We build wet-process lines and need a two-axis overhead gantry that stirs an open vat. It must work the liquid in two places at once across the vat, move along it between end stations 750 mm apart, and lift clear for loading. Hand stirring is uneven and puts people over the bath. Lubricant must never reach the liquid.

The bath is neutral and water-based, up to 50 °C. The air is damp, and the line runs two shifts. Drives and controls sit in our cabinet.

The host frame has a ledge behind the machine with four pairs of M12 holes, the pairs at 298 mm pitch and 68 mm between holes; it ends 30 mm beyond the outermost holes. Two level strips, 480 mm apart and 50 mm below the ledge, can clamp the edges of a drip catcher.

Our shop saws, mills, turns, laser cuts, folds, welds and forms plastic sheet. Suppliers offer extrusions, castings, forgings, mouldings, gears, motion parts and coatings.

| Need | Target |
|---|---|
| Yearly volume | 30 |
| Working travel | 750 mm along, 300 mm vertical |
| Payload, for added tooling and liquid drag | 10 kg |
| Speed | at least 300 mm/s along, 450 mm/s vertical |
| Distance between stirred places | 445 mm, settable from 380 to 500 |
| Vat opening | 1,200 × 950 mm |
| Envelope, tool raised | 1,600 × 950 × 1,500 mm high |
| Mass | at most 120 kg |
| Supply | 230 V AC, 800 W of motors |
| Drips | led off beyond one end of the vat |
| Power loss | load stops within 50 mm and stays up |
| Ledge out of level | up to 5 mm end to end |
| Greasing | from outside, no covers removed |
| Electrical | EN 60204-1 |
| Factory cost, without cabinet | €9,000 |

The designer's answer:

**Two moves over an open vat**

The tool has to reach about a metre below its guides, so sideways force matters more than weight. I estimate 28 kg for everything that rises and 26 kg for the part that only travels along the vat. With the 10 kg payload, the vertical axis lifts 38 kg and the long axis moves 64 kg.

I fix a horizontal module (X) to the host and let it carry a vertical one (Z), whose carriage holds a ram. The alternative is to fix the Z carriage and let its body rise with the tool. Then the motor would lift itself and the housing on every stroke, so I drop that.

A belt would be fast enough for X. On Z a broken belt drops the load, so Z needs a screw, and a belt on X would mean a second kind of module. At 30 machines a year and €9,000 each, one design for both axes is worth more than a cheaper X drive. Both get the same 160 × 68 mm extruded 6063 base, sawn to 1,170 and 670 mm, with the same rails, blocks, carriage, screw supports and covers. That is 55 m of base a year from one die. Only the rail seats with their shoulders, the screw floor and the back need milling.

The screws are rolled, 20 mm in diameter. On Z a 20 mm lead would need 373 N × 0.020 / (2π × 0.9) = 1.32 N m just to hold the load moving, above the 1.27 N m of a 400 W servo. A 10 mm lead needs 0.66 N m and gives 500 mm/s at 3,000 rpm. A 5 mm lead would give only 250 mm/s. So Z has a 10 mm lead, driven directly, with 718 N of rated thrust.

X takes a 20 mm lead through a 3:1 gearbox, which gives 333 mm/s and 1,023 N rated. Accelerating 64 kg at 2 m/s² takes 128 N, so force is ample. The gearbox is there for inertia: through the bare screw the load looks like 6.5 kg cm² to the motor, and 3:1 cuts that to 0.7. A right-angle unit with the motor upright reaches 131 mm past the end plate. In line, the motor alone is 106 mm before any gearbox is added. Both axes use the same 400 W motor, 800 W in all; Z's has a brake.

Each screw is held at one end by a matched pair of 7002 angular-contact bearings and floats at the other in a 6002. Dowels put both supports and the drive plate on one line. A disc coupling takes up what offset remains.

**The long lever**

The worst steady case is X's rated 1,023 N acting on one disc. The disc hangs about 1.03 m below the Z carriage, and the four size 15 blocks stand 124 mm apart along the rail. That puts 1,023 × 1.03 / 0.124 / 2 = 4.2 kN on a block, or about 4.5 kN with the direct share. The rear disc also stands about 230 mm behind the Z blocks, and that twist adds 1.2 kN. An X block sees about 6.4 kN with the ram down and the force on the front disc, weight included. Such a block is rated at about 11 kN dynamic.

The ram is 304 tube, 63.5 mm with a 7.9 mm wall. Just below its clamp the stress is 1,023 N × 0.951 m / 17.2 cm³ = 57 MPa. A square ram could not turn, but a round one takes a plain bush and round bellows cuffs. The price is torque: 1,023 N × 0.336 m = 344 N m at the far disc. I don't trust friction with that. One M8 cross bolt at the clamp and one M12 at the tool work in double shear. In bending and torsion the stub sees 98 MPa at the collar, without its cross hole's notch; that and the welds must still be worked out.

The clamp is welded from S235 plate, webs and a sleeve. It is faced and bored after welding, so that the ram runs parallel to the rails.

Below the ram a turned collar takes the tool's 34 mm stub, welded through a square 304 crossbar. One large disc under the ram would stir only the middle, so two 320 mm acetal discs hang 445 mm apart. Slots in the bar let the stems move. Twenty-two holes open about 30% of each disc. At 0.5 m/s I estimate roughly 17 N of drag on the pair (125 Pa × 0.112 m² × 1.2), well inside the payload's 98 N.

**Keeping oil out of the bath**

A tray hangs under the machinery, closed at the right and open at the left, where it runs off beyond the vat. I compare 1.5 mm stainless with 5 mm PET. The developed sheet, about 950 × 1,340 mm, weighs about 15 kg in steel and 9 kg in PET. PET bends over a simple form, needs no mould, bonds at the seams and lets the operator see what has collected.

The ram needs a slot 972 × 94 mm in the tray floor. Brushes alone would let oil through. Instead a slide box and pan travel with the ram between two flat bellows, and a 5 mm kerb surrounds the slot. At mid-travel each bellows is 440 mm long. At the buffers one is 825 mm and the other 55, inside its 42 to 850 mm range. A silicone bellows closes the gap between box and ram. Inside the box, drains send Z's oil onto the pan and so into the tray. Metal below the tray is stainless.

**Host, cables and service**

Four brackets match the M12 pairs. The module's screws sit in slots with 3 mm of movement each way, and M8 jack bolts set the level before they are tightened. Ten nipples in the table edges feed the eight blocks and two nuts through drillings.

Three cables for Z run in a chain of 70 mm bend radius. The thickest is 7 mm, so it bends at ten diameters. All cables to the cabinet leave from a rear panel with an earth stud, where connector size and coding keep every plug to its own socket.

Each screw is built on the bench with its nut, bearings and supports, then lowered onto its dowels. Carriage, end plates, drive and covers follow. X goes on the host first, then Z, then bellows and tray from below. The ram passes up through the bush into its clamp, and the tool goes on last. For service, the bush's 64.5 mm bore slips off over the 63.5 mm collar.

**Verdicts**

- Travel: met, 750 and 300 mm, with 10 mm more to the buffers, but 30 mm at the bottom of Z.
- Payload: met, 0.66 N m against 1.27 rated.
- Speed: met, 333 and 500 mm/s.
- Stirring distance: met; the slots allow 336 to 554 mm.
- Vat opening: met; the discs sweep 1,090 mm buffer to buffer, and 820 mm across at the 500 mm setting.
- Envelope: met, 1,407 long, 765 deep as set (820 at the 500 mm setting) and 1,357 high.
- Mass: met on estimate, about 102 kg; to be weighed.
- Supply: met, two 400 W motors on 230 V drives.
- Drips: missed. The host's strips are level, so the tray has no fall and oil would stand in it. Before release it must slope down to its open end. A fall of 1% is 12 mm over the 1,180 mm guides, but the bellows' end frames have only 4.6 mm to the guide strips above and 2 mm to the kerb below, so slope and gaps have to be worked out together, then tested with oil. The model still shows the tray level. With the vat centred on the travel, the open end lies 131 mm beyond its inner wall. The gearbox overhangs the tray, but it is outside the vat too.
- Power loss: to be tested. The 2 N m brake holds 3.4 times the 0.59 N m of gravity torque. I estimate 28 mm to stop if it bites 20 ms late. The lower buffer is 27 mm past the limit switch and takes what is left. X has no brake. Stopping 64 kg from 333 mm/s in 50 mm takes 3.55 J / 0.05 m = 71 N, and the turning rotor and screw add to that; if friction can't be shown to give it all, X needs a brake motor. How far it coasts must be measured too.
- Ledge: met, 6 mm of adjustment against 5.
- Greasing: met, no cover comes off.
- Lubricant: not shown; oil on the deck round the ram can enter the round bellows by four open air holes and the gap round the ram, which all need rims.
- Lifting clear: open; the raised discs hang 758 mm below the ledge, and the buyer has yet to give the rim's height.
- Damp air: open; the clamp and switch flags are only blackened, and the rails, guide blocks and ball screws are bare steel, so all need a coating.
- Two shifts: not shown; at a steady 6.4 kN an X block lasts (11 / 6.4)³ × 50 = 254 km, so life must be worked out from the buyer's cycle.
- EN 60204-1: to be tested with the cabinet.
- Cost: not costed; prices must be gathered before release. The shared module, rolled screws, laser-cut parts and bent tray serve it.

Two weak spots remain. At the motor's peak torque X would push with 3,078 N. On the far disc that bends the stub. On the front disc, with the ram down, it puts about 18 kN on an X guide block, slightly above its static rating of some 17 kN, and the blocks hold 64 kg over the vat. So the X drive is capped at the motor's rated torque, which gives 1,023 N and the 6.4 kN on a block worked out above. The cap doesn't hold back the moving mass, and what that adds to a blow has to be worked out before release. If a blow bends the stub, the tool must be replaced; whether that may be the part to lose is for the buyer to say, and the blocks must then be checked as well. The tray may sag by an estimated 3 mm, and the guide strips stand only 4.6 mm above the bellows' end frames, which leaves 1.6 mm. PET creeps over the warm bath; that sag must be worked out before release, and ribs added if it closes the gap, which must then be measured on the first machine and again after some weeks.

design.py (build123d, millimetres) builds the pieces and their assembly, and ends with product, the parts list, where each made piece names the folder of its shop programs. Its other words: bodies: what moves as one, the first standing still; joins: how the copies of a body hold; joints: a tree, each at 0 in the pose drawn; stops: copies that meet at the end of a range; couples: gears, screws, belts and cables; cables: drawn only; order: each copy with the way it comes from, and how far; show: about six seconds of the product at work; stands: false if it is held, hung or bolted down; mounted: what a wall, door or bench holds; slings: cloth or cord fast to two bodies; bends: pressed aside as the other moves; yearly: how many are made in a year; spec: the ratings, loads, sizes and flows of such a product; drives: what moves each axis; tools: tool points with their payload; unit: two parts of one bought reducer or screw. Part 1 of 3:

FILE: design.py
"""Two-axis overhead gantry that stirs a vat with two perforated discs, through the covered slot of a drip tray."""

import math
from collections import namedtuple

from build123d import *


# ---------------------------------------------------------------- screws and holes
PITCH = {3: 0.5, 4: 0.7, 5: 0.8, 6: 1.0, 8: 1.25, 12: 1.75}
TAP_DRILL = {3: 2.5, 4: 3.3, 5: 4.2, 6: 5.0, 8: 6.8, 12: 10.2}
CLEARANCE = {3: 3.4, 4: 4.5, 5: 5.5, 6: 6.6, 8: 9.0, 12: 13.5}
COUNTERBORE = {4: 7.5, 5: 9.5, 6: 11.0, 8: 18.0, 12: 20.0}
CAP_HEAD = {3: 5.5, 4: 7.0, 5: 8.5, 6: 10.0, 12: 18.0}
HEX_KEY = {3: 2.5, 4: 3, 5: 4, 6: 5, 12: 10}
HEX_HEAD = {8: (13, 5.3), 12: (18, 7.5)}  # across flats, height
SUNK_HEAD = 6.72  # ISO 10642 M3
RECESS, DEEP_RECESS = 6.5, 7.5  # depths of counterbores
LEAD_IN, DRILL_POINT = 0.5, 140
FITTED_PLAY = 0.2  # round a bolt that works in shear
M4_WASHER, M6_WASHER, M12_WASHER, WIDE_WASHER = (9, 4.3, 0.8), (12, 6.4, 1.6), (24, 13, 2.5), (37, 13, 3)  # outside, bore, thickness
M5_NUT_T = 4.7
DOWEL, DOWEL_LENGTH, DOWEL_SLIP, REAM_UNDER = 5, 16, 5.03, 0.2
SHORT_DOWEL, FLOOR_DOWEL_DEPTH, END_DOWEL_DEPTH = 12, 6, 8
PX, NX, PY, NY, PZ, NZ = (1, 0, 0), (-1, 0, 0), (0, 1, 0), (0, -1, 0), (0, 0, 1), (0, 0, -1)

# A set of like holes: their mouths, the way into the material, their depth, and whether they end in it.
Holes = namedtuple("Holes", "kind size points way depth blind recess", defaults=(False, RECESS))


def grid(xs, ys, zs):
    xs, ys, zs = ([v] if isinstance(v, (int, float)) else v for v in (xs, ys, zs))
    return [(x, y, z) for x in xs for y in ys for z in zs]


def pair(half, about=0):
    return [about - half, about + half]


def on_circle(diameter, angles):
    return [(diameter / 2 * math.cos(math.radians(a)), diameter / 2 * math.sin(math.radians(a))) for a in angles]


# ---------------------------------------------------------------- the module that both axes share
# In a module x runs from the inside of the drive plate, y across, and z from the back to the face.
WIDTH, DEPTH, SCREW_Z = 160, 92, 46
FLOOR, WELL, RAIL_SEAT, SHOULDER = 10, 34, 42, 3  # inside of the extrusion
WALL_IN, WALL_TOP, COVER_FOOT = 67, 68, 54
CHAMBER = (38, 70, FLOOR, 32)
SLOT_ZS, SLOT_MOUTH, SLOT_LIP, SLOT_WIDTH, SLOT_DEPTH = (12, 29), 6, 2, 10.6, 6.5
PORT_Y, PORT_ZS = 72, (44, 62)
END_DOWEL_Y, END_DOWEL_Z = 60, 38
MOUNT_Y = 54
COVER_WALL, COVER_EDGE, COVER_CHAMFER, COVER_SCREW_Y = 2.3, 50.5, 3, 58
COVER_PLAY = 0.5  # to each end plate
STRIP_WIDTH, STRIP_T, STRIP_SCREW_Y = 77, 2.28, 27
END_T, END_R = 8, 3
LEDGE_LENGTH, LEDGE_HALF, LEDGE_LOW, LEDGE_TOP = 20, 66, 77, DEPTH - COVER_WALL
END_SCREW_X = LEDGE_LENGTH / 2
STRIP_CLAMP_WIDTH = 98
BRUSH_ROOT, BRUSH_BACK, BRISTLE_T = 62, (8, 3), 1.5  # the back lies under the side cover

# Size 15 profile rail with HGH15CA blocks
RAIL, RAIL_Y, RAIL_PITCH, RAIL_END, RAIL_RECESS = 15, 48, 60, 20, 5.3
RAIL_FLOAT = 1  # the first rail lies against its shoulder; the second stands this clear, and is set parallel to the first
BLOCK_LENGTH, BLOCK_WIDTH, BLOCK_HEIGHT, BLOCK_GAP, BLOCK_HOLES, BLOCK_X = 61.4, 34, 28, 4.3, 26, 62
CARRIAGE_LOW = RAIL_SEAT + BLOCK_HEIGHT
CARRIAGE_LENGTH, CARRIAGE_WIDTH, CARRIAGE_TOP = 190, 134, 84
RIB_Y, RIB_WIDTH, RIB_TOP = 44.5, 10, DEPTH + 1
RIB_SCREW_XS, RIB_DOWELS = (-64, -20, 20, 64), [(-42, -RIB_Y), (42, RIB_Y)]
TABLE_T, TABLE_CHAMFER = 17, 2
TABLE_TOP = RIB_TOP + TABLE_T
X_TABLE, Z_TABLE = (244, 146), (204, 156)
NIPPLE_X, NIPPLE_Z, NIPPLE_THREAD = 86, 101, 5.5
GREASE_D, GREASE_Y, GALLERY_Z, NUT_GREASE_Y = 3, 46, 77, 12  # drillings from the nipples to blocks and nut

# 20 mm ball screw with a DIN 69051 nut and BK15/BF15 ends
SCREW_D, JOURNAL, SCREW_TIP, SCREW_START = 20, 15, 12, 39
NUT_D, NUT_FLANGE, NUT_FLATS, NUT_FLANGE_T, NUT_CIRCLE = 36, 58, 44, 10, 47
NUT_BOLTS = on_circle(NUT_CIRCLE, (0, 45, 135, 180, 225, 315))
HOUSING_X, HOUSING_LENGTH, HOUSING_WIDTH, HOUSING_LOW, HOUSING_SCREWS = -30, 40, 60, 22, (26, 49)
BEARING_D, BEARING_W = 32, 9  # 7002 and 6002
SUPPORT_WIDTH, SUPPORT_TOP, SUPPORT_BORE, SUPPORT_SCREW_Y = 58, 68, 26, 22
SUPPORT_LENGTH, FLOAT_PLAY, CAP_NIP = 30, 0.5, 0.3  # the fixed pair stands CAP_NIP proud (0.06 with the narrowest rings), so the cap always clamps it
FIXED_SEAT, FLOAT_SEAT = 2 * BEARING_W - CAP_NIP, BEARING_W + 2 * FLOAT_PLAY
CAP_SIZE, CAP_T, CAP_SCREWS = (40, 44), 4.76, (27, 31)
SPACER_D, SPACER_LENGTH, LOCKNUT_T = 20, 8, 8
BUFFER_D, BUFFER_SEAT_D, BUFFER_BORE, BUFFER_PROUD, BUFFER_SEAT = 34, 33.2, 22, 12, 4
COUPLING_X, COUPLING_D, COUPLING_LENGTH, COUPLING_SCREW = 6.5, 39, 48, (7, 14, 4)

# 60 mm servo flange, and the output flange of a size 60 planetary gearbox
MOTOR, MOTOR_FLANGE_T, MOTOR_PILOT, MOTOR_CIRCLE, SHAFT_D, SHAFT_LENGTH = 60, 6, 50, 70, 14, 30
MOTOR_BOLTS = on_circle(MOTOR_CIRCLE, (45, 135, 225, 315))
X_MOTOR_LENGTH, Z_MOTOR_LENGTH = 106, 133
PLUG_OUT, PLUG_SIDE, PLUG_REACH = MOTOR / 2 + 8, 10, 14
GEAR_PILOT, GEAR_BOLTS = 40, on_circle(52, (45, 135, 225, 315))
GEAR_BARREL, GEAR_HEAD, GEAR_AXIS, GEAR_TOP, GEAR_BEVEL = 59, 64, 99, 62, 41
GEAR_RATIO, MOTOR_RATED, MOTOR_PEAK, MOTOR_RPM = 3, 1.27, 3.82, 3000
VENT_AT, X_ELBOW_AT, Z_ELBOW_AT = (50, 62), (-48, 48), (-53, 50)
VENT_THREAD, ELBOW_THREAD = (12, 1.5), (9.728, 0.907)  # M12 x 1.5 and G1/8

# ---------------------------------------------------------------- the robot
# The face of the X module is y = 0; heights count from the X screw, which stands BEAM_Z above the discs.
X_LENGTH, Z_LENGTH, X_TRAVEL, Z_TRAVEL, X_LEAD, Z_LEAD = 1170, 670, 750, 300, 20, 10
TRIP, OVERRUN = 3, 10  # past each end of the working travel: to the limit switch, and to the buffer
Z_RUN_OUT = 30  # to the lower Z buffer: room for the brake alone to stop the loaded ram from full speed
SADDLE_X, Z_TOP, Z_TABLE_Z = 46, 486, 320
X_TABLE_Y = DEPTH - TABLE_TOP
ADAPTER_WIDTH, ADAPTER_T, ADAPTER_LOW, ADAPTER_TOP = 172, 20, -198, 292
ADAPTER_SCREWS, ADAPTER_DOWEL_X, Z_MOUNT_ZS = (140, 124), 70, (-124, -98, 150, 270)
Z_BACK_Y = X_TABLE_Y - ADAPTER_T
Z_TABLE_Y = Z_BACK_Y - TABLE_TOP

BRACKET_XS = [-360 + 298 * k for k in range(4)]
MOUNT_WIDTH, MOUNT_T, MOUNT_LOW, MOUNT_TOP = 124, 16, -48, 168
MOUNT_SCREW_X, MOUNT_SCREW_ZS = 20, (-26, MOUNT_Y)
LEVELLING, MOUNT_RECESS, MOUNT_RECESS_WIDTH, KEY_WAY_D = 3, 9, 13, 16  # the module can be jacked LEVELLING up or down
SHELF_LOW, SHELF_T, SHELF_REACH, JACK_X, JACK_Y, JACK_LENGTH = -102, 14, 52, 52, -43, 35
POST_WIDTH, POST_DEPTH, POST_TOP, POST_SCREW_ZS, ARM_LOW, ARM_REACH, POST_R = 16, 17, 126, (93, 117), 96, 54, 4.5
POST_LOW = WIDTH / 2 + LEVELLING + 1
STEEL_T, BRACKET_WIDTH, BRACKET_LOW, FOOT_LENGTH = 9.53, 112, 28, 92
BRACKET_BOLT_X, BRACKET_BOLT_ZS, HOST_BOLT = 29, (76, 138), (34, 68)

CHANNEL_X, CHANNEL_LENGTH, CHANNEL_Y, CHANNEL_Z = -X_LENGTH / 2, 1232, 45, 107
CHANNEL_WIDTH, CHANNEL_HEIGHT, CHANNEL_T = 58, 18, 3.04
CHAIN_WIDTH, CHAIN_HEIGHT, CHAIN_WALL, CHAIN_R, CHAIN_END = 46, 32, 1.5, 70, 30
CHAIN_FIXED_X, CHAIN_BEND_X, CHAIN_MOVING_X, CHAIN_SCREW = -538, 303, 10, (23, 16.5)
CHAIN_CABLES = ((-9.5, 5), (0, 7), (9.5, 6))  # lane and diameter: Z switches, Z motor, Z encoder
RELIEF_X, RELIEF_WIDTH, RELIEF_T, RELIEF_GRIP, EDGING_T, EDGING_REACH = 9, 42, 12, 0.6, 1.5, 2.5
CHAIN_Z = CHANNEL_Z + CHANNEL_T + CHAIN_HEIGHT / 2
CHAIN_SEAT = CHAIN_Z + 2 * CHAIN_R - CHAIN_HEIGHT / 2
CHAIN_BRACKET_LENGTH, CHAIN_BRACKET_LEG, CHAIN_BRACKET_REACH = 100, 50, 90
CABLE_WINDOW = (7, 40, 36)  # from the channel's end, to, across
THIN_T = 1.52

SWITCH_Z, SWITCH_WIDTH, SWITCH_HEIGHT, SWITCH_FOOT, SWITCH_HEAD, SWITCH_LEAD = SLOT_ZS[1], 18, 12, 2, (18, 53), 9
X_SWITCH_XS = (-430, -398, 522)  # limit, home, limit; each slides in its T-slot to be set
FLAG_GAP, FLAG_T = 1.2, 3.04
X_FLAG_LENGTH, X_FLAG_STEM, X_FLAG_REACH, X_FLAG_LEG = X_SWITCH_XS[2] - X_SWITCH_XS[0] - X_TRAVEL - 2 * TRIP, (2, 44), 44, 70
Z_FLAG_Z, Z_FLAG_WIDTH, Z_FLAG_REACH, Z_FLAG_SCREW_XS, Z_FLAG_SCREW_Z = 215, 30, 42, (-70, -58), 224
Z_SWITCH_ZS = (Z_FLAG_Z + Z_FLAG_WIDTH / 2 + TRIP, 208, Z_FLAG_Z - Z_FLAG_WIDTH / 2 - Z_TRAVEL - TRIP)
X_CLIP_XS, Z_CLIP_ZS, CLIP_REACH, SWITCH_LEAD_D = (-230, 70, 380), (50,), 9, 3
HUB_SIZE, HUB_PITCH, HUB_SCREWS = (56, 24, 16), 13, 46
X_HUB_AT, Z_HUB_AT = (-490, 45), (-52, 188)
PANEL_X, PANEL_LENGTH, PANEL_Z, PANEL_REACH, PANEL_FOOT, PANEL_HEIGHT, PANEL_T = -510, 136, -12, 78, 30, 86, 1.9
SOCKET_PITCH, SOCKET_ROWS, SOCKET_FLAT, SOCKET_PLAY, EARTH_X = 44, (26, 66), 0.8, 0.15, 56
# Power, feedback and sensors differ in size, and X and Z in the angle of the key: no plug fits another's socket.
Socket = namedtuple("Socket", "axis use d across_flats key at")
SOCKETS = [Socket(axis, use, d, across_flats, key, (side * column * SOCKET_PITCH, row))
           for axis, key, row, side in (("Z", 200, SOCKET_ROWS[1], 1), ("X", 80, SOCKET_ROWS[0], -1))
           for use, d, across_flats, column in (("sensor", 12, 15, 1), ("power", 23, 27, 0), ("feedback", 17, 21, -1))]

RAM_X, RAM_Y, RAM_D, RAM_WALL, RAM_TOP, RAM_LOW = SADDLE_X + 28, -202, 63.5, 7.938, 392, -406
CLAMP_WIDTH, CLAMP_HEIGHT, CLAMP_T, WEB_T, WEB_R, SLEEVE_D = 176, 148, 8, 6.35, 55, 82
CLAMP_Z = RAM_TOP - CLAMP_HEIGHT / 2
CLAMP_BOLT_X, CLAMP_BOLT_ZS, STUD_PROUD = 66, (-52, -30, 30, 52), 10.5
SLEEVE_LENGTH, SLEEVE_BORE = CLAMP_HEIGHT - 2 * WEB_T, RAM_D + 0.2  # bored after welding
SLEEVE_SHIFT = 0.08  # the cross screw draws the ram against the front of the bore
COLLAR_D, COLLAR_LOW, COLLAR_SPIGOT, COLLAR_SOCKET, COLLAR_SCREW_Z = RAM_D, -478, 12, 52, -454
STUB_D, STUB_SPIGOT, STUB_TAIL = 34, 30, 4  # the spigot runs through the crossbar and stands out below for its weld
BAR, BAR_WALL, BAR_R, BAR_TOP, BAR_FRONT, BAR_LENGTH = 47.625, 3.175, 5, -526, -218, 615
STEM_YS, BAR_SLOT, BAR_SLOT_WIDTH, BAR_SLOT_OFFSET = (-109, 336), 122, 13, -25
STEM_D, STEM_LENGTH, STEM_FLANGE, STEM_FLANGE_T, STEM_THREAD = 28, 110, 56, 7, 24
DISC_D, DISC_FLAT, DISC_T, DISC_SLOPE = 320, 210, 22, 26
DISC_BORE, STEM_SPIGOT_D, STEM_SPIGOT = 20, 19.8, DISC_T - 0.1  # the bolt tightens on the spigot, and only nips the plastic
CRUSH_D, CRUSH_BORE, CRUSH_LENGTH = 25, 13, 41.1
DISC_LAND = 4  # a short straight rim for the lathe's jaws
DISC_TOP_HOLES, DISC_SLOPE_HOLES = (6, 135, 42), (16, 266, (40, 31))  # count, circle, diameter
DISC_DROP = (DISC_D - DISC_FLAT) / 2 * math.tan(math.radians(DISC_SLOPE))
DISC_HEIGHT = DISC_DROP + DISC_T * math.cos(math.radians(DISC_SLOPE))
DISC_TOP = BAR_TOP - BAR - STEM_LENGTH
BEAM_Z = DISC_HEIGHT - DISC_TOP

TRAY_X, TRAY_LENGTH, TRAY_T, TRAY_LEAN, TRAY_LIP = -657, 1340, 5, 9, 27
TRAY_R = 5  # the hot bends are round
TRAY_YS, TRAY_ZS, TRAY_RIM = (-274, -87, -5, 185), (-249, -203, -138), -17  # inner faces of walls and floors
TRAY_RIB_XS, TRAY_RIB_T, TRAY_END_INSET = [-424 + 300 * k for k in range(4)], 5, 2
TRAY_SLOT = (X_TRAVEL + 2 * OVERRUN + ADAPTER_WIDTH + 30, 94)
KERB_WIDTH, KERB_TOP = 8, TRAY_ZS[0] + TRAY_T
GUIDE_Y, GUIDE_WIDTH, GUIDE_LENGTH, GUIDE_END_T, GUIDE_STRIP, GUIDE_T = -180, 164, 1180, 12, 16, 1.9
GUIDE_LIP, GUIDE_R = 12, 2
GUIDE_TOP = TRAY_ZS[1] - THIN_T - GUIDE_T
GUIDE_SCREW_X, GUIDE_SCREW_Y = (GUIDE_LENGTH - GUIDE_END_T) / 2, (GUIDE_WIDTH - GUIDE_STRIP) / 2
TAB_WIDTH, TAB_REACH, TAB_LEG, CORNER_LENGTH = 24, 40, 24, 50
BOX_WIDTH, BOX_WALL, BOX_FLOOR, BOX_LOW, BOX_TOP, BOX_R = 154, 11, 6, KERB_TOP + 5, -211, 8.5
DRAIN_D, DRAIN_Y, DRAIN_Z = 5, -57, -229
DECK_T, DECK_REACH = 11, 45  # the floor round the ram stands above the drains' lower edge
PAN_LENGTH, PAN_T, PAN_TOP, PAN_SCREW_YS = 276, 1.9, BOX_TOP, pair(25, RAM_Y - GUIDE_Y)
GUSSET_T, GUSSET_TOP, GUSSET_TOE, GUSSET_HEEL, GUSSET_LOW = 9.53, -116, -206, -119, -229
GUSSET_UPPER_ZS, GUSSET_LOWER_YS, GUSSET_LOWER_Z = (-131, -149, -167, -185), (-188, -162, -136), -221
BUSH_D, BUSH_BORE, BUSH_LOW, BUSH_SCREWS = 86, RAM_D + 1, -297, on_circle(75, (45, 135, 225, 315))
BUSH_FLOAT_D, BUSH_VENT_D, BUSH_VENTS = 5.2, 5, on_circle(74, (0, 90, 180, 270))  # wide screw holes to centre it on the ram, and air ways
FOLDS, FOLD_HEIGHT, FOLD_FRAME, BELLOWS_SCREW_Y = 15, 36, 3, 40
BELLOWS_LENGTH = (GUIDE_LENGTH - PAN_LENGTH) / 2 - GUIDE_END_T  # 55 is left at the buffer and it closes to 42: more to spare than the buffer stands proud
BELLOWS_SCREW_Z = TRAY_ZS[0] + 25
FRAME_ZS = (2, PAN_TOP - KERB_TOP)  # the steel end frames lie within the pleats, so only fabric meets kerb and guide strips
BOOT_D, BOOT_ROOT, BOOT_FOLDS, BOOT_PITCH, BOOT_WALL, BOOT_TOP, BOOT_CUFF, BOOT_LOW = 150, 72, 6, 18.4, 1.5, -268, 31, -440
BOOT_INNER_D, BOOT_SKIN = 110, 1  # a smaller fold lies between each two large ones
BAND_WIDTH, BAND_SQUEEZE, CUFF_STRETCH, GROOVE_D, BUSH_GROOVE_D, GROOVE_WIDTH = 9, 0.2, 0.7, 58.5, 82, 12
UPPER_BAND_Z, LOWER_BAND_Z = BOOT_TOP - 9, BOOT_LOW + 16

Module = namedtuple("Module", "name length travel rail carriage first place bodies")  # travel: buffer to buffer; carriage: as drawn; first: at the near buffer
X_AXIS = Module("X", X_LENGTH, X_TRAVEL + 2 * OVERRUN, 1120, SADDLE_X + X_LENGTH / 2, SADDLE_X + X_LENGTH / 2 - X_TRAVEL / 2 - OVERRUN,
                Plane((-X_LENGTH / 2, DEPTH, BEAM_Z), x_dir=PX, z_dir=NY).location, ("frame", "x screw", "saddle"))
Z_AXIS = Module("Z", Z_LENGTH, Z_TRAVEL + OVERRUN + Z_RUN_OUT, 640, Z_TOP - Z_TABLE_Z, Z_TOP - Z_TABLE_Z - OVERRUN,
                Plane((SADDLE_X, Z_BACK_Y, BEAM_Z + Z_TOP), x_dir=NZ, z_dir=NY).location, ("saddle", "z screw", "ram"))


def fixed_x(m):
    """The fixed block stands so that the nut meets its buffer at the start of the travel."""
    return m.first + HOUSING_X - BUFFER_PROUD - SUPPORT_LENGTH


def float_x(m):
    return m.first + m.travel + HOUSING_X + HOUSING_LENGTH + NUT_FLANGE_T + BUFFER_PROUD


def float_bearing_x(m):
    return float_x(m) + SUPPORT_LENGTH - BEARING_W - FLOAT_PLAY


# ---------------------------------------------------------------- features that many pieces share
LOW, HIGH = (Align.CENTER, Align.CENTER, Align.MIN), (Align.CENTER, Align.CENTER, Align.MAX)


def facing(point, way):
    """A place at point whose -z is the given way."""
    return Plane(point, z_dir=-Vector(way)).location


def block(xs, ys, zs, mode=Mode.ADD):
    with Locations(tuple(sum(v) / 2 for v in (xs, ys, zs))):
        Box(*(abs(v[1] - v[0]) for v in (xs, ys, zs)), mode=mode)


def rod(point, way, d, length, mode=Mode.ADD):
    with Locations(Plane(point, z_dir=way).location):
        Cylinder(d / 2, length, align=LOW, mode=mode)


def seat(point, way, d, depth):
    """A bored seat with its lead-in."""
    with Locations(facing(point, way)):
        Cylinder(d / 2, depth, align=HIGH, mode=Mode.SUBTRACT)
        Cone(d / 2, d / 2 + LEAD_IN, LEAD_IN, align=HIGH, mode=Mode.SUBTRACT)


def diameter(h):
    return CLEARANCE[h.size] if h.kind in ("clear", "counterbore", "countersink") else h.size + FITTED_PLAY * (h.kind == "fitted")


def drill(*sets):
    for h in sets:
        with Locations(*(facing(p, h.way) for p in h.points)):
            d = diameter(h)
            Cylinder(d / 2, h.depth, align=HIGH, mode=Mode.SUBTRACT)
            if h.kind == "tap" and h.blind:
                Cylinder(TAP_DRILL[h.size] / 2, h.depth + 3 * PITCH[h.size], align=HIGH, mode=Mode.SUBTRACT)
            if h.kind in ("plain", "ream") and h.blind:
                r, deep = ((d - REAM_UNDER) / 2, h.depth + 1) if h.kind == "ream" else (d / 2, h.depth)
                Cylinder(r, deep, align=HIGH, mode=Mode.SUBTRACT)
                with Locations((0, 0, -deep)):
                    Cone(0, r, r / math.tan(math.radians(DRILL_POINT / 2)), align=HIGH, mode=Mode.SUBTRACT)
            if h.kind in ("counterbore", "fitted"):
                Cylinder(COUNTERBORE[h.size] / 2, h.recess, align=HIGH, mode=Mode.SUBTRACT)
            if h.kind == "countersink":
                Cone(d / 2, SUNK_HEAD / 2, (SUNK_HEAD - d) / 2, align=HIGH, mode=Mode.SUBTRACT)


def outline(points, plane=Plane.XY):
    turn = sum(a[0] * b[1] - b[0] * a[1] for a, b in zip(points, [*points[1:], points[0]]))
    with BuildSketch(plane) as sketch:
        Polygon(*(points if turn > 0 else points[::-1]), align=None)
    return sketch.sketch


def turned(profile):
    """Revolves (radius, z) points about z."""
    revolve(outline(profile, Plane.XZ), Axis.Z)


def turned_x(profile, mode=Mode.ADD):
    """Revolves (x, radius) points about x."""
    revolve(outline(profile), Axis.X, mode=mode)


# A folded sheet: the path of its middle in y and z, its thickness, inner radius and reach along x.
Fold = namedtuple("Fold", "path t r xs")


def fold(sheet):
    with BuildSketch(Plane.YZ.offset(sheet.xs[0])) as section:
        with BuildLine():
            FilletPolyline(*sheet.path, radius=sheet.r + sheet.t / 2)
        trace(line_width=sheet.t)
    extrude(section.sketch, sheet.xs[1] - sheet.xs[0], dir=PX)


def flat(sketch, t, *holes):
    """A plate of one outline."""
    with BuildPart() as plate:
        extrude(sketch, t, dir=PZ)
        drill(*holes)
    return plate.part


def rounded(length, width, r, at=(0, 0)):
    with BuildSketch() as sketch:
        with Locations(at):
            RectangleRounded(length, width, r)
    return sketch.sketch


# ---------------------------------------------------------------- module: housing
SHOULDER_YS = (-RAIL_Y - RAIL / 2, RAIL_Y + RAIL / 2 + RAIL_FLOAT)


def base_section(stock=0.0):
    """Outline of the base, and its two chambers. As extruded it has stock on the back, the rail seats, their shoulders and the strip under the screw supports."""
    side, under_cover = WIDTH / 2, WIDTH / 2 - COVER_WALL
    half = [(side - 2 - stock, -stock), (side, 2)]
    for z in SLOT_ZS:
        slot = [(side, -SLOT_MOUTH), (side - SLOT_LIP, -SLOT_MOUTH), (side - SLOT_LIP, -SLOT_WIDTH), (side - SLOT_DEPTH, -SLOT_WIDTH)]
        half += [(y, z + w / 2) for y, w in slot] + [(y, z - w / 2) for y, w in slot[::-1]]
    half += [(side, COVER_FOOT - 4), (side - 1.5, COVER_FOOT - 2.5), (side - 1.5, COVER_FOOT), (under_cover, COVER_FOOT),
             (under_cover, WALL_TOP), (WALL_IN, WALL_TOP), (WALL_IN, RAIL_SEAT + SHOULDER)]
    strip = [(SUPPORT_WIDTH / 2 + 1, z) for z in (FLOOR, FLOOR + stock) if stock]
    first, second = (half + [(abs(y) - stock, RAIL_SEAT + SHOULDER), (abs(y) - stock, RAIL_SEAT + stock), (WELL, RAIL_SEAT + stock), (WELL, FLOOR), *strip]
                     for y in SHOULDER_YS)
    y0, y1, z0, z1 = CHAMBER
    chamber = [(y0, z0), (y1, z0), (y1, z1), (y0, z1)]
    return second + [(-y, z) for y, z in first[::-1]], [chamber, [(-y, z) for y, z in chamber[::-1]]]


def rail_xs(m):
    return [(m.length - m.rail) / 2 + RAIL_END + RAIL_PITCH * k for k in range((m.rail - 2 * RAIL_END) // RAIL_PITCH + 1)]


SUPPORT_SCREW_XS = pair(8, SUPPORT_LENGTH / 2)
PANEL_SCREWS = Holes("clear", 4, grid(pair(SOCKET_PITCH), 10 - PANEL_FOOT, PANEL_T), NZ, PANEL_T)
# Dowels put both screw supports and the drive plate on one axis, parallel to the first rail's shoulder.
END_DOWELS = Holes("ream", DOWEL, grid(0, pair(END_DOWEL_Y), END_DOWEL_Z), PX, END_DOWEL_DEPTH, True)


def floor_dowels(m):
    return Holes("ream", DOWEL, grid([at + SUPPORT_LENGTH / 2 for at in (fixed_x(m), float_x(m))], pair(SUPPORT_SCREW_Y), FLOOR), NZ, FLOOR_DOWEL_DEPTH, True)


def base_holes(m):
    support_xs = [at + x for at in (fixed_x(m), float_x(m)) for x in SUPPORT_SCREW_XS]
    holes = [Holes("tap", 4, grid(rail_xs(m), pair(RAIL_Y), RAIL_SEAT), NZ, RAIL_SEAT - CHAMBER[3]),
             Holes("tap", 5, grid(support_xs, pair(SUPPORT_SCREW_Y), FLOOR), NZ, FLOOR),
             Holes("tap", 5, grid(0, pair(PORT_Y), PORT_ZS), PX, 16, True),
             Holes("tap", 5, grid(m.length, pair(PORT_Y), PORT_ZS), NX, 16, True)]
    if m is Z_AXIS:
        return holes + [Holes("tap", 6, grid([Z_TOP - z for z in Z_MOUNT_ZS], pair(MOUNT_Y), 0), PZ, FLOOR)]
    mounts = [x + m.length / 2 for at in BRACKET_XS for x in pair(MOUNT_SCREW_X, at)]
    return holes + [Holes("tap", 6, grid(mounts, MOUNT_SCREW_ZS, 0), PZ, FLOOR),
                    Holes("tap", 4, [(PANEL_X + x + m.length / 2, PANEL_Z + y, 0) for x, y, _ in PANEL_SCREWS.points], PZ, FLOOR),
                    Holes("tap", 3, grid(pair(HUB_SCREWS / 2, X_HUB_AT[0] + m.length / 2), X_HUB_AT[1], 0), PZ, FLOOR)]


def module_base(m):
    section, chambers = base_section()
    with BuildPart() as base:
        extrude(outline(section, Plane.YZ), m.length)
        for chamber in chambers:
            extrude(outline(chamber, Plane.YZ), m.length, mode=Mode.SUBTRACT)
        drill(*base_holes(m), floor_dowels(m), END_DOWELS._replace(kind="plain"))  # those in the end are reamed right to the drill's point
    return base.part


def make_x_base():
    return module_base(X_AXIS)


def make_z_base():
    return module_base(Z_AXIS)


def cover_section():
    side, inner = WIDTH / 2, WIDTH / 2 - COVER_WALL
    return [(side, COVER_FOOT), (side, DEPTH - COVER_CHAMFER), (side - COVER_CHAMFER, DEPTH), (COVER_EDGE, DEPTH), (COVER_EDGE, LEDGE_TOP),
            (inner - 2, LEDGE_TOP), (inner, LEDGE_TOP - 2), (inner, COVER_FOOT)]


def cover_holes(m):
    return Holes("clear", 4, grid(pair(m.length / 2 - END_SCREW_X), COVER_SCREW_Y, DEPTH), NZ, COVER_WALL)


def side_cover(m):
    with BuildPart() as cover:
        extrude(outline(cover_section(), Plane.YZ), m.length / 2 - COVER_PLAY, both=True)
        drill(cover_holes(m))
    return cover.part


def make_x_side_cover():
    return side_cover(X_AXIS)


def make_z_side_cover():
    return side_cover(Z_AXIS)


def face_strip(m):
    holes = Holes("clear", 3, grid(pair(m.length / 2 - END_SCREW_X), pair(STRIP_SCREW_Y), STRIP_T), NZ, STRIP_T)
    return flat(rounded(m.length - 1, STRIP_WIDTH, 1.5), STRIP_T, holes)


def make_x_face_strip():
    return face_strip(X_AXIS)


def make_z_face_strip():
    return face_strip(Z_AXIS)


STRIP_CLAMP_HOLES = Holes("clear", 3, grid(0, pair(STRIP_SCREW_Y), STRIP_T), NZ, STRIP_T)


def make_strip_clamp():
    return flat(rounded(LEDGE_LENGTH - 1, STRIP_CLAMP_WIDTH, 1.5), STRIP_T, STRIP_CLAMP_HOLES)


END_SCREWS = Holes("counterbore", 5, grid(-END_T, pair(PORT_Y), PORT_ZS), PX, END_T, recess=5)
END_HOLES = [END_SCREWS,
             Holes("tap", 4, grid(END_SCREW_X, pair(COVER_SCREW_Y), LEDGE_TOP), NZ, LEDGE_TOP - LEDGE_LOW),
             Holes("tap", 3, grid(END_SCREW_X, pair(STRIP_SCREW_Y), LEDGE_TOP), NZ, LEDGE_TOP - LEDGE_LOW)]
# The key for the coupling's motor hub goes through the ledge
KEY_HOLE = Holes("plain", 8, [(COUPLING_X + COUPLING_SCREW[0], COUPLING_SCREW[1], LEDGE_TOP)], NZ, LEDGE_TOP - LEDGE_LOW)
GEARBOX_SCREWS = Holes("clear", 5, [(0, y, SCREW_Z + z) for y, z in GEAR_BOLTS], NX, END_T)
DRIVE_DOWELS = END_DOWELS._replace(size=DOWEL_SLIP, way=NX, depth=SHORT_DOWEL - END_DOWEL_DEPTH + 0.5)
X_DRIVE_HOLES = [*END_HOLES, KEY_HOLE, DRIVE_DOWELS, GEARBOX_SCREWS]
Z_DRIVE_HOLES = [*END_HOLES, KEY_HOLE, DRIVE_DOWELS, Holes("tap", 5, [(-END_T, y, SCREW_Z + z) for y, z in MOTOR_BOLTS], PX, END_T),
                 Holes("port", ELBOW_THREAD[0], [(-END_T, *Z_ELBOW_AT)], PX, END_T)]
X_IDLE_HOLES = [*END_HOLES, Holes("port", VENT_THREAD[0], [(-END_T, -VENT_AT[0], VENT_AT[1])], PX, END_T),
                Holes("port", ELBOW_THREAD[0], [(-END_T, -X_ELBOW_AT[0], X_ELBOW_AT[1])], PX, END_T)]
PILOT_PLAY = 0.02  # H7 on the unit's pilot


def end_outline():
    return Plane.YZ.offset(-END_T) * rounded(WIDTH, DEPTH, END_R, (0, DEPTH / 2))


def end_plate(holes, pilot=None):
    with BuildPart() as plate:
        extrude(end_outline(), END_T)
        block((0, LEDGE_LENGTH), pair(LEDGE_HALF), (LEDGE_LOW, LEDGE_TOP))
        if pilot:
            seat((-END_T, 0, SCREW_Z), PX, pilot + PILOT_PLAY, END_T)
        drill(*holes)
    return plate.part


def make_x_drive_plate():
    return end_plate(X_DRIVE_HOLES, GEAR_PILOT)


def make_z_drive_plate():
    return end_plate(Z_DRIVE_HOLES, MOTOR_PILOT)


def make_x_idle_plate():
    return end_plate(X_IDLE_HOLES)


def make_z_idle_plate():
    return end_plate(END_HOLES)


# ---------------------------------------------------------------- module: screw supports and carriage
SUPPORT_SCREWS = Holes("counterbore", 5, grid(SUPPORT_SCREW_XS, pair(SUPPORT_SCREW_Y), SUPPORT_TOP), NZ, SUPPORT_TOP - FLOOR)


def cap_threads(x, way):
    return Holes("tap", 4, grid(x, pair(CAP_SCREWS[0] / 2), pair(CAP_SCREWS[1] / 2, SCREW_Z)), way, 10, True)


SUPPORT_DOWELS = Holes("ream", DOWEL_SLIP, grid(SUPPORT_LENGTH / 2, pair(SUPPORT_SCREW_Y), FLOOR), PZ, SHORT_DOWEL - FLOOR_DOWEL_DEPTH + 1, True)
FIXED_HOLES = [SUPPORT_SCREWS, SUPPORT_DOWELS, cap_threads(0, PX)]
FLOAT_HOLES = [SUPPORT_SCREWS, SUPPORT_DOWELS, cap_threads(SUPPORT_LENGTH, NX)]


def make_fixed_block():
    with BuildPart() as support:
        block((0, SUPPORT_LENGTH), pair(SUPPORT_WIDTH / 2), (FLOOR, SUPPORT_TOP))
        rod((0, 0, SCREW_Z), PX, SUPPORT_BORE, SUPPORT_LENGTH, Mode.SUBTRACT)
        seat((0, 0, SCREW_Z), PX, BEARING_D, FIXED_SEAT)
        seat((SUPPORT_LENGTH, 0, SCREW_Z), NX, BUFFER_SEAT_D, BUFFER_SEAT)
        drill(*FIXED_HOLES)
    return support.part


def make_floating_block():
    with BuildPart() as support:
        block((0, SUPPORT_LENGTH), pair(SUPPORT_WIDTH / 2), (FLOOR, SUPPORT_TOP))
        rod((0, 0, SCREW_Z), PX, SUPPORT_BORE, SUPPORT_LENGTH, Mode.SUBTRACT)
        seat((SUPPORT_LENGTH, 0, SCREW_Z), NX, BEARING_D, FLOAT_SEAT)
        seat((0, 0, SCREW_Z), PX, BUFFER_SEAT_D, BUFFER_SEAT)
        drill(*FLOAT_HOLES)
    return support.part


CAP_HOLES = Holes("clear", 4, grid(pair(CAP_SCREWS[0] / 2), pair(CAP_SCREWS[1] / 2), CAP_T), NZ, CAP_T)


def make_bearing_cap():
    return flat(rounded(*CAP_SIZE, 3), CAP_T, CAP_HOLES, Holes("plain", SUPPORT_BORE + 1, [(0, 0, CAP_T)], NZ, CAP_T))


SPACER_BORE = JOURNAL + 0.1


def make_bearing_spacer():
    with BuildPart() as spacer:
        Cylinder(SPACER_D / 2, SPACER_LENGTH, align=LOW)
        Hole(SPACER_BORE / 2)
    return spacer.part


HOUSING_SCREW_XS = pair(HOUSING_SCREWS[0] / 2, HOUSING_LENGTH / 2)
HOUSING_HOLES = [Holes("tap", 6, [(HOUSING_LENGTH, y, SCREW_Z + z) for y, z in NUT_BOLTS], NX, 13, True),
                 Holes("tap", 5, grid(HOUSING_SCREW_XS, pair(HOUSING_SCREWS[1] / 2), CARRIAGE_LOW), NZ, 11, True),
                 Holes("plain", GREASE_D, [(HOUSING_LENGTH / 2, NUT_GREASE_Y, CARRIAGE_LOW)], NZ, 13)]


def make_nut_housing():
    with BuildPart() as housing:
        block((0, HOUSING_LENGTH), pair(HOUSING_WIDTH / 2), (HOUSING_LOW, CARRIAGE_LOW))
        seat((HOUSING_LENGTH, 0, SCREW_Z), NX, NUT_D + PILOT_PLAY, HOUSING_LENGTH)
        drill(*HOUSING_HOLES)
    return housing.part


CARRIAGE_T = CARRIAGE_TOP - CARRIAGE_LOW
BLOCK_SCREWS = Holes("counterbore", 4, grid([x for at in pair(BLOCK_X) for x in pair(BLOCK_HOLES / 2, at)],
                                            [y for at in pair(RAIL_Y) for y in pair(BLOCK_HOLES / 2, at)], CARRIAGE_TOP), NZ, CARRIAGE_T)
NUT_HOUSING_SCREWS = Holes("counterbore", 5, grid([HOUSING_X + x for x in HOUSING_SCREW_XS], pair(HOUSING_SCREWS[1] / 2), CARRIAGE_TOP), NZ, CARRIAGE_T)
CARRIAGE_DOWELS = Holes("ream", DOWEL, [(x, y, RIB_TOP) for x, y in RIB_DOWELS], NZ, 9, True)
# Each guide block and the ball nut has its own nipple in the table's edge. The grease goes down through the ribs to the blocks' top ports,
# and along a plugged gallery to the nut housing; anaerobic sealant closes the milled faces that it crosses.
NUT_GREASE_X = HOUSING_X + HOUSING_LENGTH / 2
BLOCK_FEEDS = Holes("plain", GREASE_D, grid(pair(NIPPLE_X), pair(GREASE_Y), RIB_TOP), NZ, RIB_TOP - CARRIAGE_LOW)
NUT_FEED = Holes("plain", GREASE_D, [(NUT_GREASE_X, GREASE_Y, RIB_TOP)], NZ, RIB_TOP - GALLERY_Z, True)
GALLERY_PLUG = Holes("tap", 6, [(NUT_GREASE_X, CARRIAGE_WIDTH / 2, GALLERY_Z)], NY, NIPPLE_THREAD + 2, True)
GALLERY = GALLERY_PLUG._replace(kind="plain", size=TAP_DRILL[6], depth=CARRIAGE_WIDTH / 2 - NUT_GREASE_Y + 2)
GALLERY_OUTLET = Holes("plain", GREASE_D, [(NUT_GREASE_X, NUT_GREASE_Y, CARRIAGE_LOW)], PZ, GALLERY_Z - CARRIAGE_LOW, True)
CARRIAGE_HOLES = [BLOCK_SCREWS, NUT_HOUSING_SCREWS, CARRIAGE_DOWELS, Holes("tap", 5, grid(RIB_SCREW_XS, pair(RIB_Y), RIB_TOP), NZ, 12, True),
                  BLOCK_FEEDS, NUT_FEED, GALLERY_PLUG, GALLERY, GALLERY_OUTLET]


def make_carriage():
    with BuildPart() as carriage:
        block(pair(CARRIAGE_LENGTH / 2), pair(CARRIAGE_WIDTH / 2), (CARRIAGE_LOW, CARRIAGE_TOP))
        for y in pair(RIB_Y):
            block(pair(CARRIAGE_LENGTH / 2), pair(RIB_WIDTH / 2, y), (CARRIAGE_TOP, RIB_TOP))
        drill(*CARRIAGE_HOLES)
    return carriage.part


TABLE_SCREWS = Holes("counterbore", 5, grid(RIB_SCREW_XS, pair(RIB_Y), TABLE_TOP), NZ, TABLE_T)
TABLE_FEEDS = Holes("plain", GREASE_D, BLOCK_FEEDS.points + NUT_FEED.points, PZ, NIPPLE_Z - RIB_TOP + 1.5, True)


def nipple_ports(size):
    return [Holes("tap", 6, [(x, side * size[1] / 2, NIPPLE_Z) for x, y, _ in TABLE_FEEDS.points if y * side > 0], (0, -side, 0), NIPPLE_THREAD + 2, True)
            for side in (1, -1)]


def table_holes(size):
    ports = nipple_ports(size)
    return [TABLE_SCREWS, Holes("ream", DOWEL_SLIP, [(x, y, TABLE_TOP) for x, y in RIB_DOWELS], NZ, TABLE_T), TABLE_FEEDS, *ports,
            *(h._replace(kind="plain", size=GREASE_D + 1, depth=size[1] / 2 - GREASE_Y + 2) for h in ports)]


X_TABLE_DOWELS = Holes("ream", DOWEL, grid(pair(ADAPTER_DOWEL_X), 0, TABLE_TOP), NZ, 9, True)
X_TABLE_HOLES = [*table_holes(X_TABLE), X_TABLE_DOWELS,
                 Holes("tap", 6, grid((*pair(ADAPTER_SCREWS[0] / 2), 0), pair(ADAPTER_SCREWS[1] / 2), TABLE_TOP), NZ, TABLE_T)]
Z_TABLE_HOLES = [*table_holes(Z_TABLE), Holes("tap", 8, grid([Z_TABLE_Z - CLAMP_Z - z for z in CLAMP_BOLT_ZS], pair(CLAMP_BOLT_X), TABLE_TOP), NZ, TABLE_T),
                 Holes("tap", 4, grid(Z_TABLE_Z - Z_FLAG_SCREW_Z, Z_FLAG_SCREW_XS, TABLE_TOP), NZ, 9, True)]


def table_outline(size):
    return Pos(Z=RIB_TOP) * rounded(*size, 3)


def table(size, holes):
    with BuildPart() as plate:
        extrude(table_outline(size), TABLE_T)
        chamfer(plate.edges().group_by(Axis.Z)[-1], TABLE_CHAMFER)
        drill(*holes)
    return plate.part


def make_x_table():
    return table(X_TABLE, X_TABLE_HOLES)


def make_z_table():
    return table(Z_TABLE, Z_TABLE_HOLES)


# ---------------------------------------------------------------- mounting brackets
MOUNT_SCREWS = Holes("clear", 6, grid(pair(MOUNT_SCREW_X), MOUNT_T - MOUNT_RECESS, MOUNT_SCREW_ZS), NY, MOUNT_T - MOUNT_RECESS)
POST_SCREWS = Holes("counterbore", 5, grid(0, MOUNT_T, POST_SCREW_ZS), NY, MOUNT_T)
MOUNT_HOLES = [POST_SCREWS, Holes("tap", 8, grid(pair(BRACKET_BOLT_X), MOUNT_T, BRACKET_BOLT_ZS), NY, MOUNT_T),
               Holes("tap", 6, grid(pair(JACK_X + 2), MOUNT_T / 2, MOUNT_LOW), PZ, 13, True)]


def mount_slots(width):
    with BuildSketch(Plane.XZ.offset(-MOUNT_T)) as slots:
        with Locations(*((x, z) for x, _, z in MOUNT_SCREWS.points)):
            SlotCenterToCenter(2 * LEVELLING, width, rotation=90)
    return slots.sketch


def make_mounting_plate():
    with BuildPart() as plate:
        block(pair(MOUNT_WIDTH / 2), (0, MOUNT_T), (MOUNT_LOW, MOUNT_TOP))
        extrude(mount_slots(MOUNT_RECESS_WIDTH), MOUNT_RECESS, mode=Mode.SUBTRACT)
        extrude(mount_slots(CLEARANCE[6]), MOUNT_T, mode=Mode.SUBTRACT)
        drill(*MOUNT_HOLES)
    return plate.part


SHELF_SCREWS = Holes("clear", 6, grid(pair(JACK_X + 2), MOUNT_T / 2, SHELF_LOW), PZ, MOUNT_LOW - SHELF_LOW)
SHELF_JACKS = Holes("tap", 8, grid(pair(JACK_X), JACK_Y, SHELF_LOW), PZ, SHELF_T)


def make_levelling_shelf():
    """Reaches under the X base, short of the side cover; two jack bolts level the module while its screws are slack in their slots."""
    with BuildPart() as shelf:
        block(pair(MOUNT_WIDTH / 2), (0, MOUNT_T), (SHELF_LOW, MOUNT_LOW))
        block(pair(MOUNT_WIDTH / 2), (-SHELF_REACH, 0), (SHELF_LOW, SHELF_LOW + SHELF_T))
        drill(SHELF_SCREWS, SHELF_JACKS)
    return shelf.part


POST_HOLES = [Holes("tap", 5, grid(0, 0, POST_SCREW_ZS), NY, 12, True), Holes("tap", 3, grid(0, CHANNEL_Y - DEPTH, CHANNEL_Z), NZ, CHANNEL_Z - ARM_LOW)]


def post_outline():
    roots = [(-POST_DEPTH, CHANNEL_Z), (-POST_DEPTH, ARM_LOW)]
    with BuildSketch() as sketch:
        Polygon((0, POST_LOW), (0, POST_TOP), (-POST_DEPTH, POST_TOP), roots[0], (-ARM_REACH, CHANNEL_Z), (-ARM_REACH, ARM_LOW), roots[1],
                (-POST_DEPTH, POST_LOW), align=None)
        fillet([sketch.vertices().sort_by_distance((*root, 0))[0] for root in roots], POST_R)
    return Plane.YZ * sketch.sketch


def make_channel_post():
    """Hangs on the mounting plate, above the X module at its highest; its arm carries the chain channel clear of the switches."""
    with BuildPart() as post:
        extrude(post_outline(), POST_WIDTH / 2, both=True)
        drill(*POST_HOLES)
    return post.part


BRACKET_BOLTS = Holes("clear", 8, grid(pair(BRACKET_BOLT_X), BRACKET_BOLT_ZS, STEEL_T), NZ, STEEL_T)
BRACKET_TOP = MOUNT_TOP - 2


def make_bracket_back():
    """The key reaches the module's upper screws through the two large holes."""
    key_ways = Holes("plain", KEY_WAY_D, grid(pair(MOUNT_SCREW_X), MOUNT_SCREW_ZS[1], STEEL_T), NZ, STEEL_T)
    return flat(rounded(BRACKET_WIDTH, BRACKET_TOP - BRACKET_LOW, 2, (0, (BRACKET_TOP + BRACKET_LOW) / 2)), STEEL_T, BRACKET_BOLTS, key_ways)


def make_bracket_foot():
    """Two M12 bolts hold it on the host frame."""
    holes = Holes("clear", 12, grid(pair(HOST_BOLT[0]), HOST_BOLT[1], STEEL_T), NZ, STEEL_T)
    return flat(rounded(BRACKET_WIDTH, FOOT_LENGTH, 2, (0, FOOT_LENGTH / 2)), STEEL_T, holes)


def make_bracket_rib():
    height = BRACKET_TOP - BRACKET_LOW - STEEL_T - 6
    return flat(outline([(8, 0), (FOOT_LENGTH - 2, 0), (FOOT_LENGTH - 2, 6), (6, height), (0, height), (0, 8)]), STEEL_T)


# ---------------------------------------------------------------- chain channel, flags and connector panel
CHANNEL_SIDE = (CHANNEL_WIDTH - CHANNEL_T) / 2
CHANNEL = Fold([(-CHANNEL_SIDE, CHANNEL_HEIGHT), (-CHANNEL_SIDE, CHANNEL_T / 2), (CHANNEL_SIDE, CHANNEL_T / 2), (CHANNEL_SIDE, CHANNEL_HEIGHT)],
               CHANNEL_T, 3.2, (0, CHANNEL_LENGTH))
CHANNEL_SCREWS = Holes("countersink", 3, grid([x - CHANNEL_X for x in BRACKET_XS], 0, CHANNEL_T), NZ, CHANNEL_T)
CHANNEL_HOLES = [CHANNEL_SCREWS, Holes("clear", 4, grid([CHAIN_FIXED_X - CHANNEL_X + x for x in (RELIEF_X, CHAIN_SCREW[0])], pair(CHAIN_SCREW[1]), CHANNEL_T), NZ, CHANNEL_T)]


def cable_window(wider=0):
    start, end, across = CABLE_WINDOW
    return rounded(end - start + 2 * wider, across + 2 * wider, 4 + wider, ((start + end) / 2, 0))


def make_chain_channel():
    with BuildPart() as channel:
        fold(CHANNEL)
        extrude(cable_window(), CHANNEL_T, mode=Mode.SUBTRACT)
        drill(*CHANNEL_HOLES)
    return channel.part


CHAIN_BRACKET = Fold([(CHANNEL_T / 2, -CHAIN_BRACKET_LEG), (CHANNEL_T / 2, -CHANNEL_T / 2), (CHAIN_BRACKET_REACH, -CHANNEL_T / 2)],
                     CHANNEL_T, 3.2, (0, CHAIN_BRACKET_LENGTH))
CHAIN_BRACKET_SCREWS = Holes("clear", 5, grid(pair(26, CHAIN_BRACKET_LENGTH / 2), CHANNEL_T, 16 - CHAIN_BRACKET_LEG), NY, CHANNEL_T)
CHAIN_BRACKET_HOLES = [CHAIN_BRACKET_SCREWS, Holes("clear", 4, grid((RELIEF_X, CHAIN_SCREW[0]), pair(CHAIN_SCREW[1], CHANNEL_Y - X_TABLE_Y), 0), NZ, CHANNEL_T)]


def folded_piece(sheet, *holes):
    with BuildPart() as piece:
        fold(sheet)
        drill(*holes)
    return piece.part


def make_chain_bracket():
    return folded_piece(CHAIN_BRACKET, *CHAIN_BRACKET_HOLES)


RELIEF_HEIGHT = CHAIN_HEIGHT / 2
RELIEF_SCREWS = Holes("clear", 4, grid(pair(CHAIN_SCREW[1]), -RELIEF_HEIGHT, RELIEF_T / 2), PY, RELIEF_HEIGHT)


def relief_outline():
    with BuildSketch() as sketch:
        Rectangle(RELIEF_WIDTH, RELIEF_HEIGHT, align=(Align.CENTER, Align.MAX))
        for lane, d in CHAIN_CABLES:
            with Locations((lane, 0)):
                Circle((d - RELIEF_GRIP) / 2, mode=Mode.SUBTRACT)
    return sketch.sketch


def make_cable_clamp():
    """Two of these grip the three cables between the cheeks of each end link."""
    return flat(relief_outline(), RELIEF_T, RELIEF_SCREWS)


X_FLAG_Z = WIDTH / 2 + SWITCH_HEIGHT + FLAG_GAP
X_FLAG = Fold([(FLAG_T / 2, X_FLAG_LEG), (FLAG_T / 2, FLAG_T / 2), (X_FLAG_REACH, FLAG_T / 2)], FLAG_T, 3.2, X_FLAG_STEM)
X_FLAG_VANE = 22
X_FLAG_SCREWS = Holes("clear", 4, grid(pair(12, sum(X_FLAG_STEM) / 2), FLAG_T, X_FLAG_LEG - 9), NY, FLAG_T)


def make_x_flag():
    """Its stem stands beside the ball nut's nipple; its screws lie above the chain, where a key reaches them from behind."""
    with BuildPart() as flag:
        fold(X_FLAG)
        block(pair(X_FLAG_LENGTH / 2), (X_FLAG_REACH - X_FLAG_VANE, X_FLAG_REACH), (0, FLAG_T))
        drill(X_FLAG_SCREWS)
    return flag.part


Z_FLAG_OUT = -(WIDTH / 2 + SWITCH_HEIGHT + FLAG_GAP + FLAG_T / 2)
Z_FLAG = Fold([(Z_FLAG_OUT, -Z_FLAG_REACH), (Z_FLAG_OUT, FLAG_T / 2), (Z_FLAG_SCREW_XS[1] + 7, FLAG_T / 2)], FLAG_T, 3.2, pair(Z_FLAG_WIDTH / 2))

Z_FLAG_SCREWS = Holes("clear", 4, grid(Z_FLAG_Z - Z_FLAG_SCREW_Z, Z_FLAG_SCREW_XS, FLAG_T), NZ, FLAG_T)


def make_z_flag():
    return folded_piece(Z_FLAG, Z_FLAG_SCREWS)


# The panel's z points to the rear and its y up: a foot on the X base, a shelf, and the face with the sockets, above the tray's rim.
PANEL = Fold([(-PANEL_FOOT, PANEL_T / 2), (PANEL_T / 2, PANEL_T / 2), (PANEL_T / 2, PANEL_REACH - PANEL_T / 2), (PANEL_HEIGHT, PANEL_REACH - PANEL_T / 2)],
             PANEL_T, 2, pair(PANEL_LENGTH / 2))
EARTH_STUD = Holes("clear", 5, [(EARTH_X, 0, PANEL_REACH / 2)], PY, PANEL_T)


def socket_outline(d, play=0.0):
    """Round, with a flat that keeps the socket from turning."""
    with BuildSketch() as sketch:
        Circle(d / 2 + play)
        with Locations((0, d / 2 - SOCKET_FLAT + play)):
            Rectangle(d, d, align=(Align.CENTER, Align.MIN), mode=Mode.SUBTRACT)
    return sketch.sketch


def socket_holes():
    return [Pos(*s.at, PANEL_REACH) * socket_outline(s.d, SOCKET_PLAY) for s in SOCKETS]


def make_connector_panel():
    with BuildPart() as panel:
        fold(PANEL)
        for hole in socket_holes():
            extrude(hole, -PANEL_T, mode=Mode.SUBTRACT)
        drill(PANEL_SCREWS, EARTH_STUD)
    return panel.part


# ---------------------------------------------------------------- saddle
ADAPTER_TO_TABLE = Holes("counterbore", 6, grid((*pair(ADAPTER_SCREWS[0] / 2), 0), -ADAPTER_T, pair(ADAPTER_SCREWS[1] / 2)), PY, ADAPTER_T)
ADAPTER_TO_BASE = Holes("counterbore", 6, grid(pair(MOUNT_Y), 0, Z_MOUNT_ZS), NY, ADAPTER_T, recess=DEEP_RECESS)
ADAPTER_HOLES = [ADAPTER_TO_TABLE, ADAPTER_TO_BASE, Holes("ream", DOWEL_SLIP, grid(pair(ADAPTER_DOWEL_X), 0, 0), NY, ADAPTER_T),
                 Holes("tap", 5, [(x + CHAIN_MOVING_X - SADDLE_X, 0, CHAIN_SEAT + z) for x, _, z in CHAIN_BRACKET_SCREWS.points], NY, 13, True),
                 Holes("tap", 4, [(x, 0, X_FLAG_Z + z) for x, _, z in X_FLAG_SCREWS.points], NY, 9, True),
                 Holes("tap", 3, grid(Z_HUB_AT[0], 0, pair(HUB_SCREWS / 2, Z_HUB_AT[1])), NY, 8, True),
                 Holes("tap", 5, grid(-ADAPTER_WIDTH / 2, -ADAPTER_T / 2, GUSSET_UPPER_ZS), PX, 12, True),
                 Holes("tap", 5, grid(ADAPTER_WIDTH / 2, -ADAPTER_T / 2, GUSSET_UPPER_ZS), NX, 12, True)]


def make_adapter_plate():
    with BuildPart() as plate:
        block(pair(ADAPTER_WIDTH / 2), (-ADAPTER_T, 0), (ADAPTER_LOW, ADAPTER_TOP))
        drill(*ADAPTER_HOLES)
    return plate.part


GUSSET_HOLES = Holes("clear", 5, grid(X_TABLE_Y - ADAPTER_T / 2, GUSSET_UPPER_ZS, GUSSET_T) + grid(GUSSET_LOWER_YS, GUSSET_LOWER_Z, GUSSET_T), NZ, GUSSET_T)


def gusset_outline():
    """The notch at the heel clears the rear guide strip and the tray's first step."""
    notch = (GUSSET_HEEL, ADAPTER_LOW)
    corners = [(X_TABLE_Y, GUSSET_TOP), (X_TABLE_Y - 16, GUSSET_TOP), (GUSSET_TOE, BOX_TOP), (GUSSET_TOE, GUSSET_LOW),
               (GUSSET_HEEL, GUSSET_LOW), notch, (X_TABLE_Y, ADAPTER_LOW)]
    with BuildSketch() as sketch:
        Polygon(*corners, align=None)
        fillet(sketch.vertices().sort_by_distance((*notch, 0))[0], 7)
    return sketch.sketch


def make_gusset():
    return flat(gusset_outline(), GUSSET_T, GUSSET_HOLES)


BOX_RAM = (RAM_X - SADDLE_X, RAM_Y - GUIDE_Y)
BOX_RAM_HOLE = RAM_D + 2.5
POCKET_LENGTH, POCKET_WIDTH = ADAPTER_WIDTH - 2 * BOX_WALL, BOX_WIDTH - 2 * BOX_WALL
DRAIN_WELL = (POCKET_LENGTH / 2 - BOX_R, BOX_R - POCKET_WIDTH / 2)  # in the deck's corner, at the right drain
BOX_BUSH_SCREWS, BOX_VENTS = (Holes("plain", d, [(BOX_RAM[0] + x, BOX_RAM[1] + y, BOX_LOW + DECK_T) for x, y in points], NZ, DECK_T)
                              for d, points in ((BUSH_FLOAT_D, BUSH_SCREWS), (BUSH_VENT_D, BUSH_VENTS)))
PAN_SCREW_X = (ADAPTER_WIDTH - BOX_WALL) / 2
BOX_HOLES = [BOX_BUSH_SCREWS, BOX_VENTS, Holes("tap", 4, grid(pair(PAN_SCREW_X), PAN_SCREW_YS, BOX_LOW), PZ, 10, True),
             Holes("tap", 5, grid(-ADAPTER_WIDTH / 2, [y - GUIDE_Y for y in GUSSET_LOWER_YS], GUSSET_LOWER_Z), PX, BOX_WALL),
             Holes("tap", 5, grid(ADAPTER_WIDTH / 2, [y - GUIDE_Y for y in GUSSET_LOWER_YS], GUSSET_LOWER_Z), NX, BOX_WALL),
             *(Holes("plain", DRAIN_D, [(side * ADAPTER_WIDTH / 2, DRAIN_Y, DRAIN_Z)], (-side, 0, 0), BOX_WALL + 1) for side in (1, -1))]


def box_pocket():
    return rounded(POCKET_LENGTH, POCKET_WIDTH, BOX_R)


def box_gutters():
    """Behind the deck, and to its left."""
    rear, left = POCKET_WIDTH / 2 - BOX_RAM[1] - DECK_REACH, POCKET_LENGTH / 2 + BOX_RAM[0] - DECK_REACH
    return [rounded(POCKET_LENGTH, rear, BOX_R, (0, (POCKET_WIDTH - rear) / 2)), rounded(left, POCKET_WIDTH, BOX_R, ((left - POCKET_LENGTH) / 2, 0))]


def make_slide_box():
    """Oil from the Z module drips into the gutters and leaves by the drains; the deck keeps it out of the round bellows."""
    with BuildPart() as box:
        block(pair(ADAPTER_WIDTH / 2), pair(BOX_WIDTH / 2), (BOX_LOW, BOX_TOP))
        extrude(Pos(Z=BOX_LOW + DECK_T) * box_pocket(), BOX_TOP - BOX_LOW, mode=Mode.SUBTRACT)
        for gutter in box_gutters():
            extrude(Pos(Z=BOX_LOW + BOX_FLOOR) * gutter, DECK_T, mode=Mode.SUBTRACT)
        rod((*DRAIN_WELL, BOX_LOW + BOX_FLOOR), PZ, 2 * BOX_R, DECK_T, Mode.SUBTRACT)
        rod((*BOX_RAM, BOX_LOW), PZ, BOX_RAM_HOLE, DECK_T, Mode.SUBTRACT)
        drill(*BOX_HOLES)
    return box.part


# The pan lies across the robot: its x is the robot's y, and its y the robot's -x.
PAN_END, PAN_LOW = (PAN_LENGTH - PAN_T) / 2, BOX_LOW - PAN_T
PAN = Fold([(-PAN_END, PAN_TOP), (-PAN_END, BOX_LOW - PAN_T / 2), (PAN_END, BOX_LOW - PAN_T / 2), (PAN_END, PAN_TOP)], PAN_T, 2, pair(GUIDE_WIDTH / 2))
PAN_SCREWS = Holes("clear", 4, grid(PAN_SCREW_YS, pair(PAN_SCREW_X), PAN_LOW), PZ, PAN_T)
PAN_END_SCREWS = [Holes("clear", 4, grid(pair(BELLOWS_SCREW_Y), side * (PAN_LENGTH / 2 - PAN_T), BELLOWS_SCREW_Z), (0, side, 0), PAN_T) for side in (1, -1)]
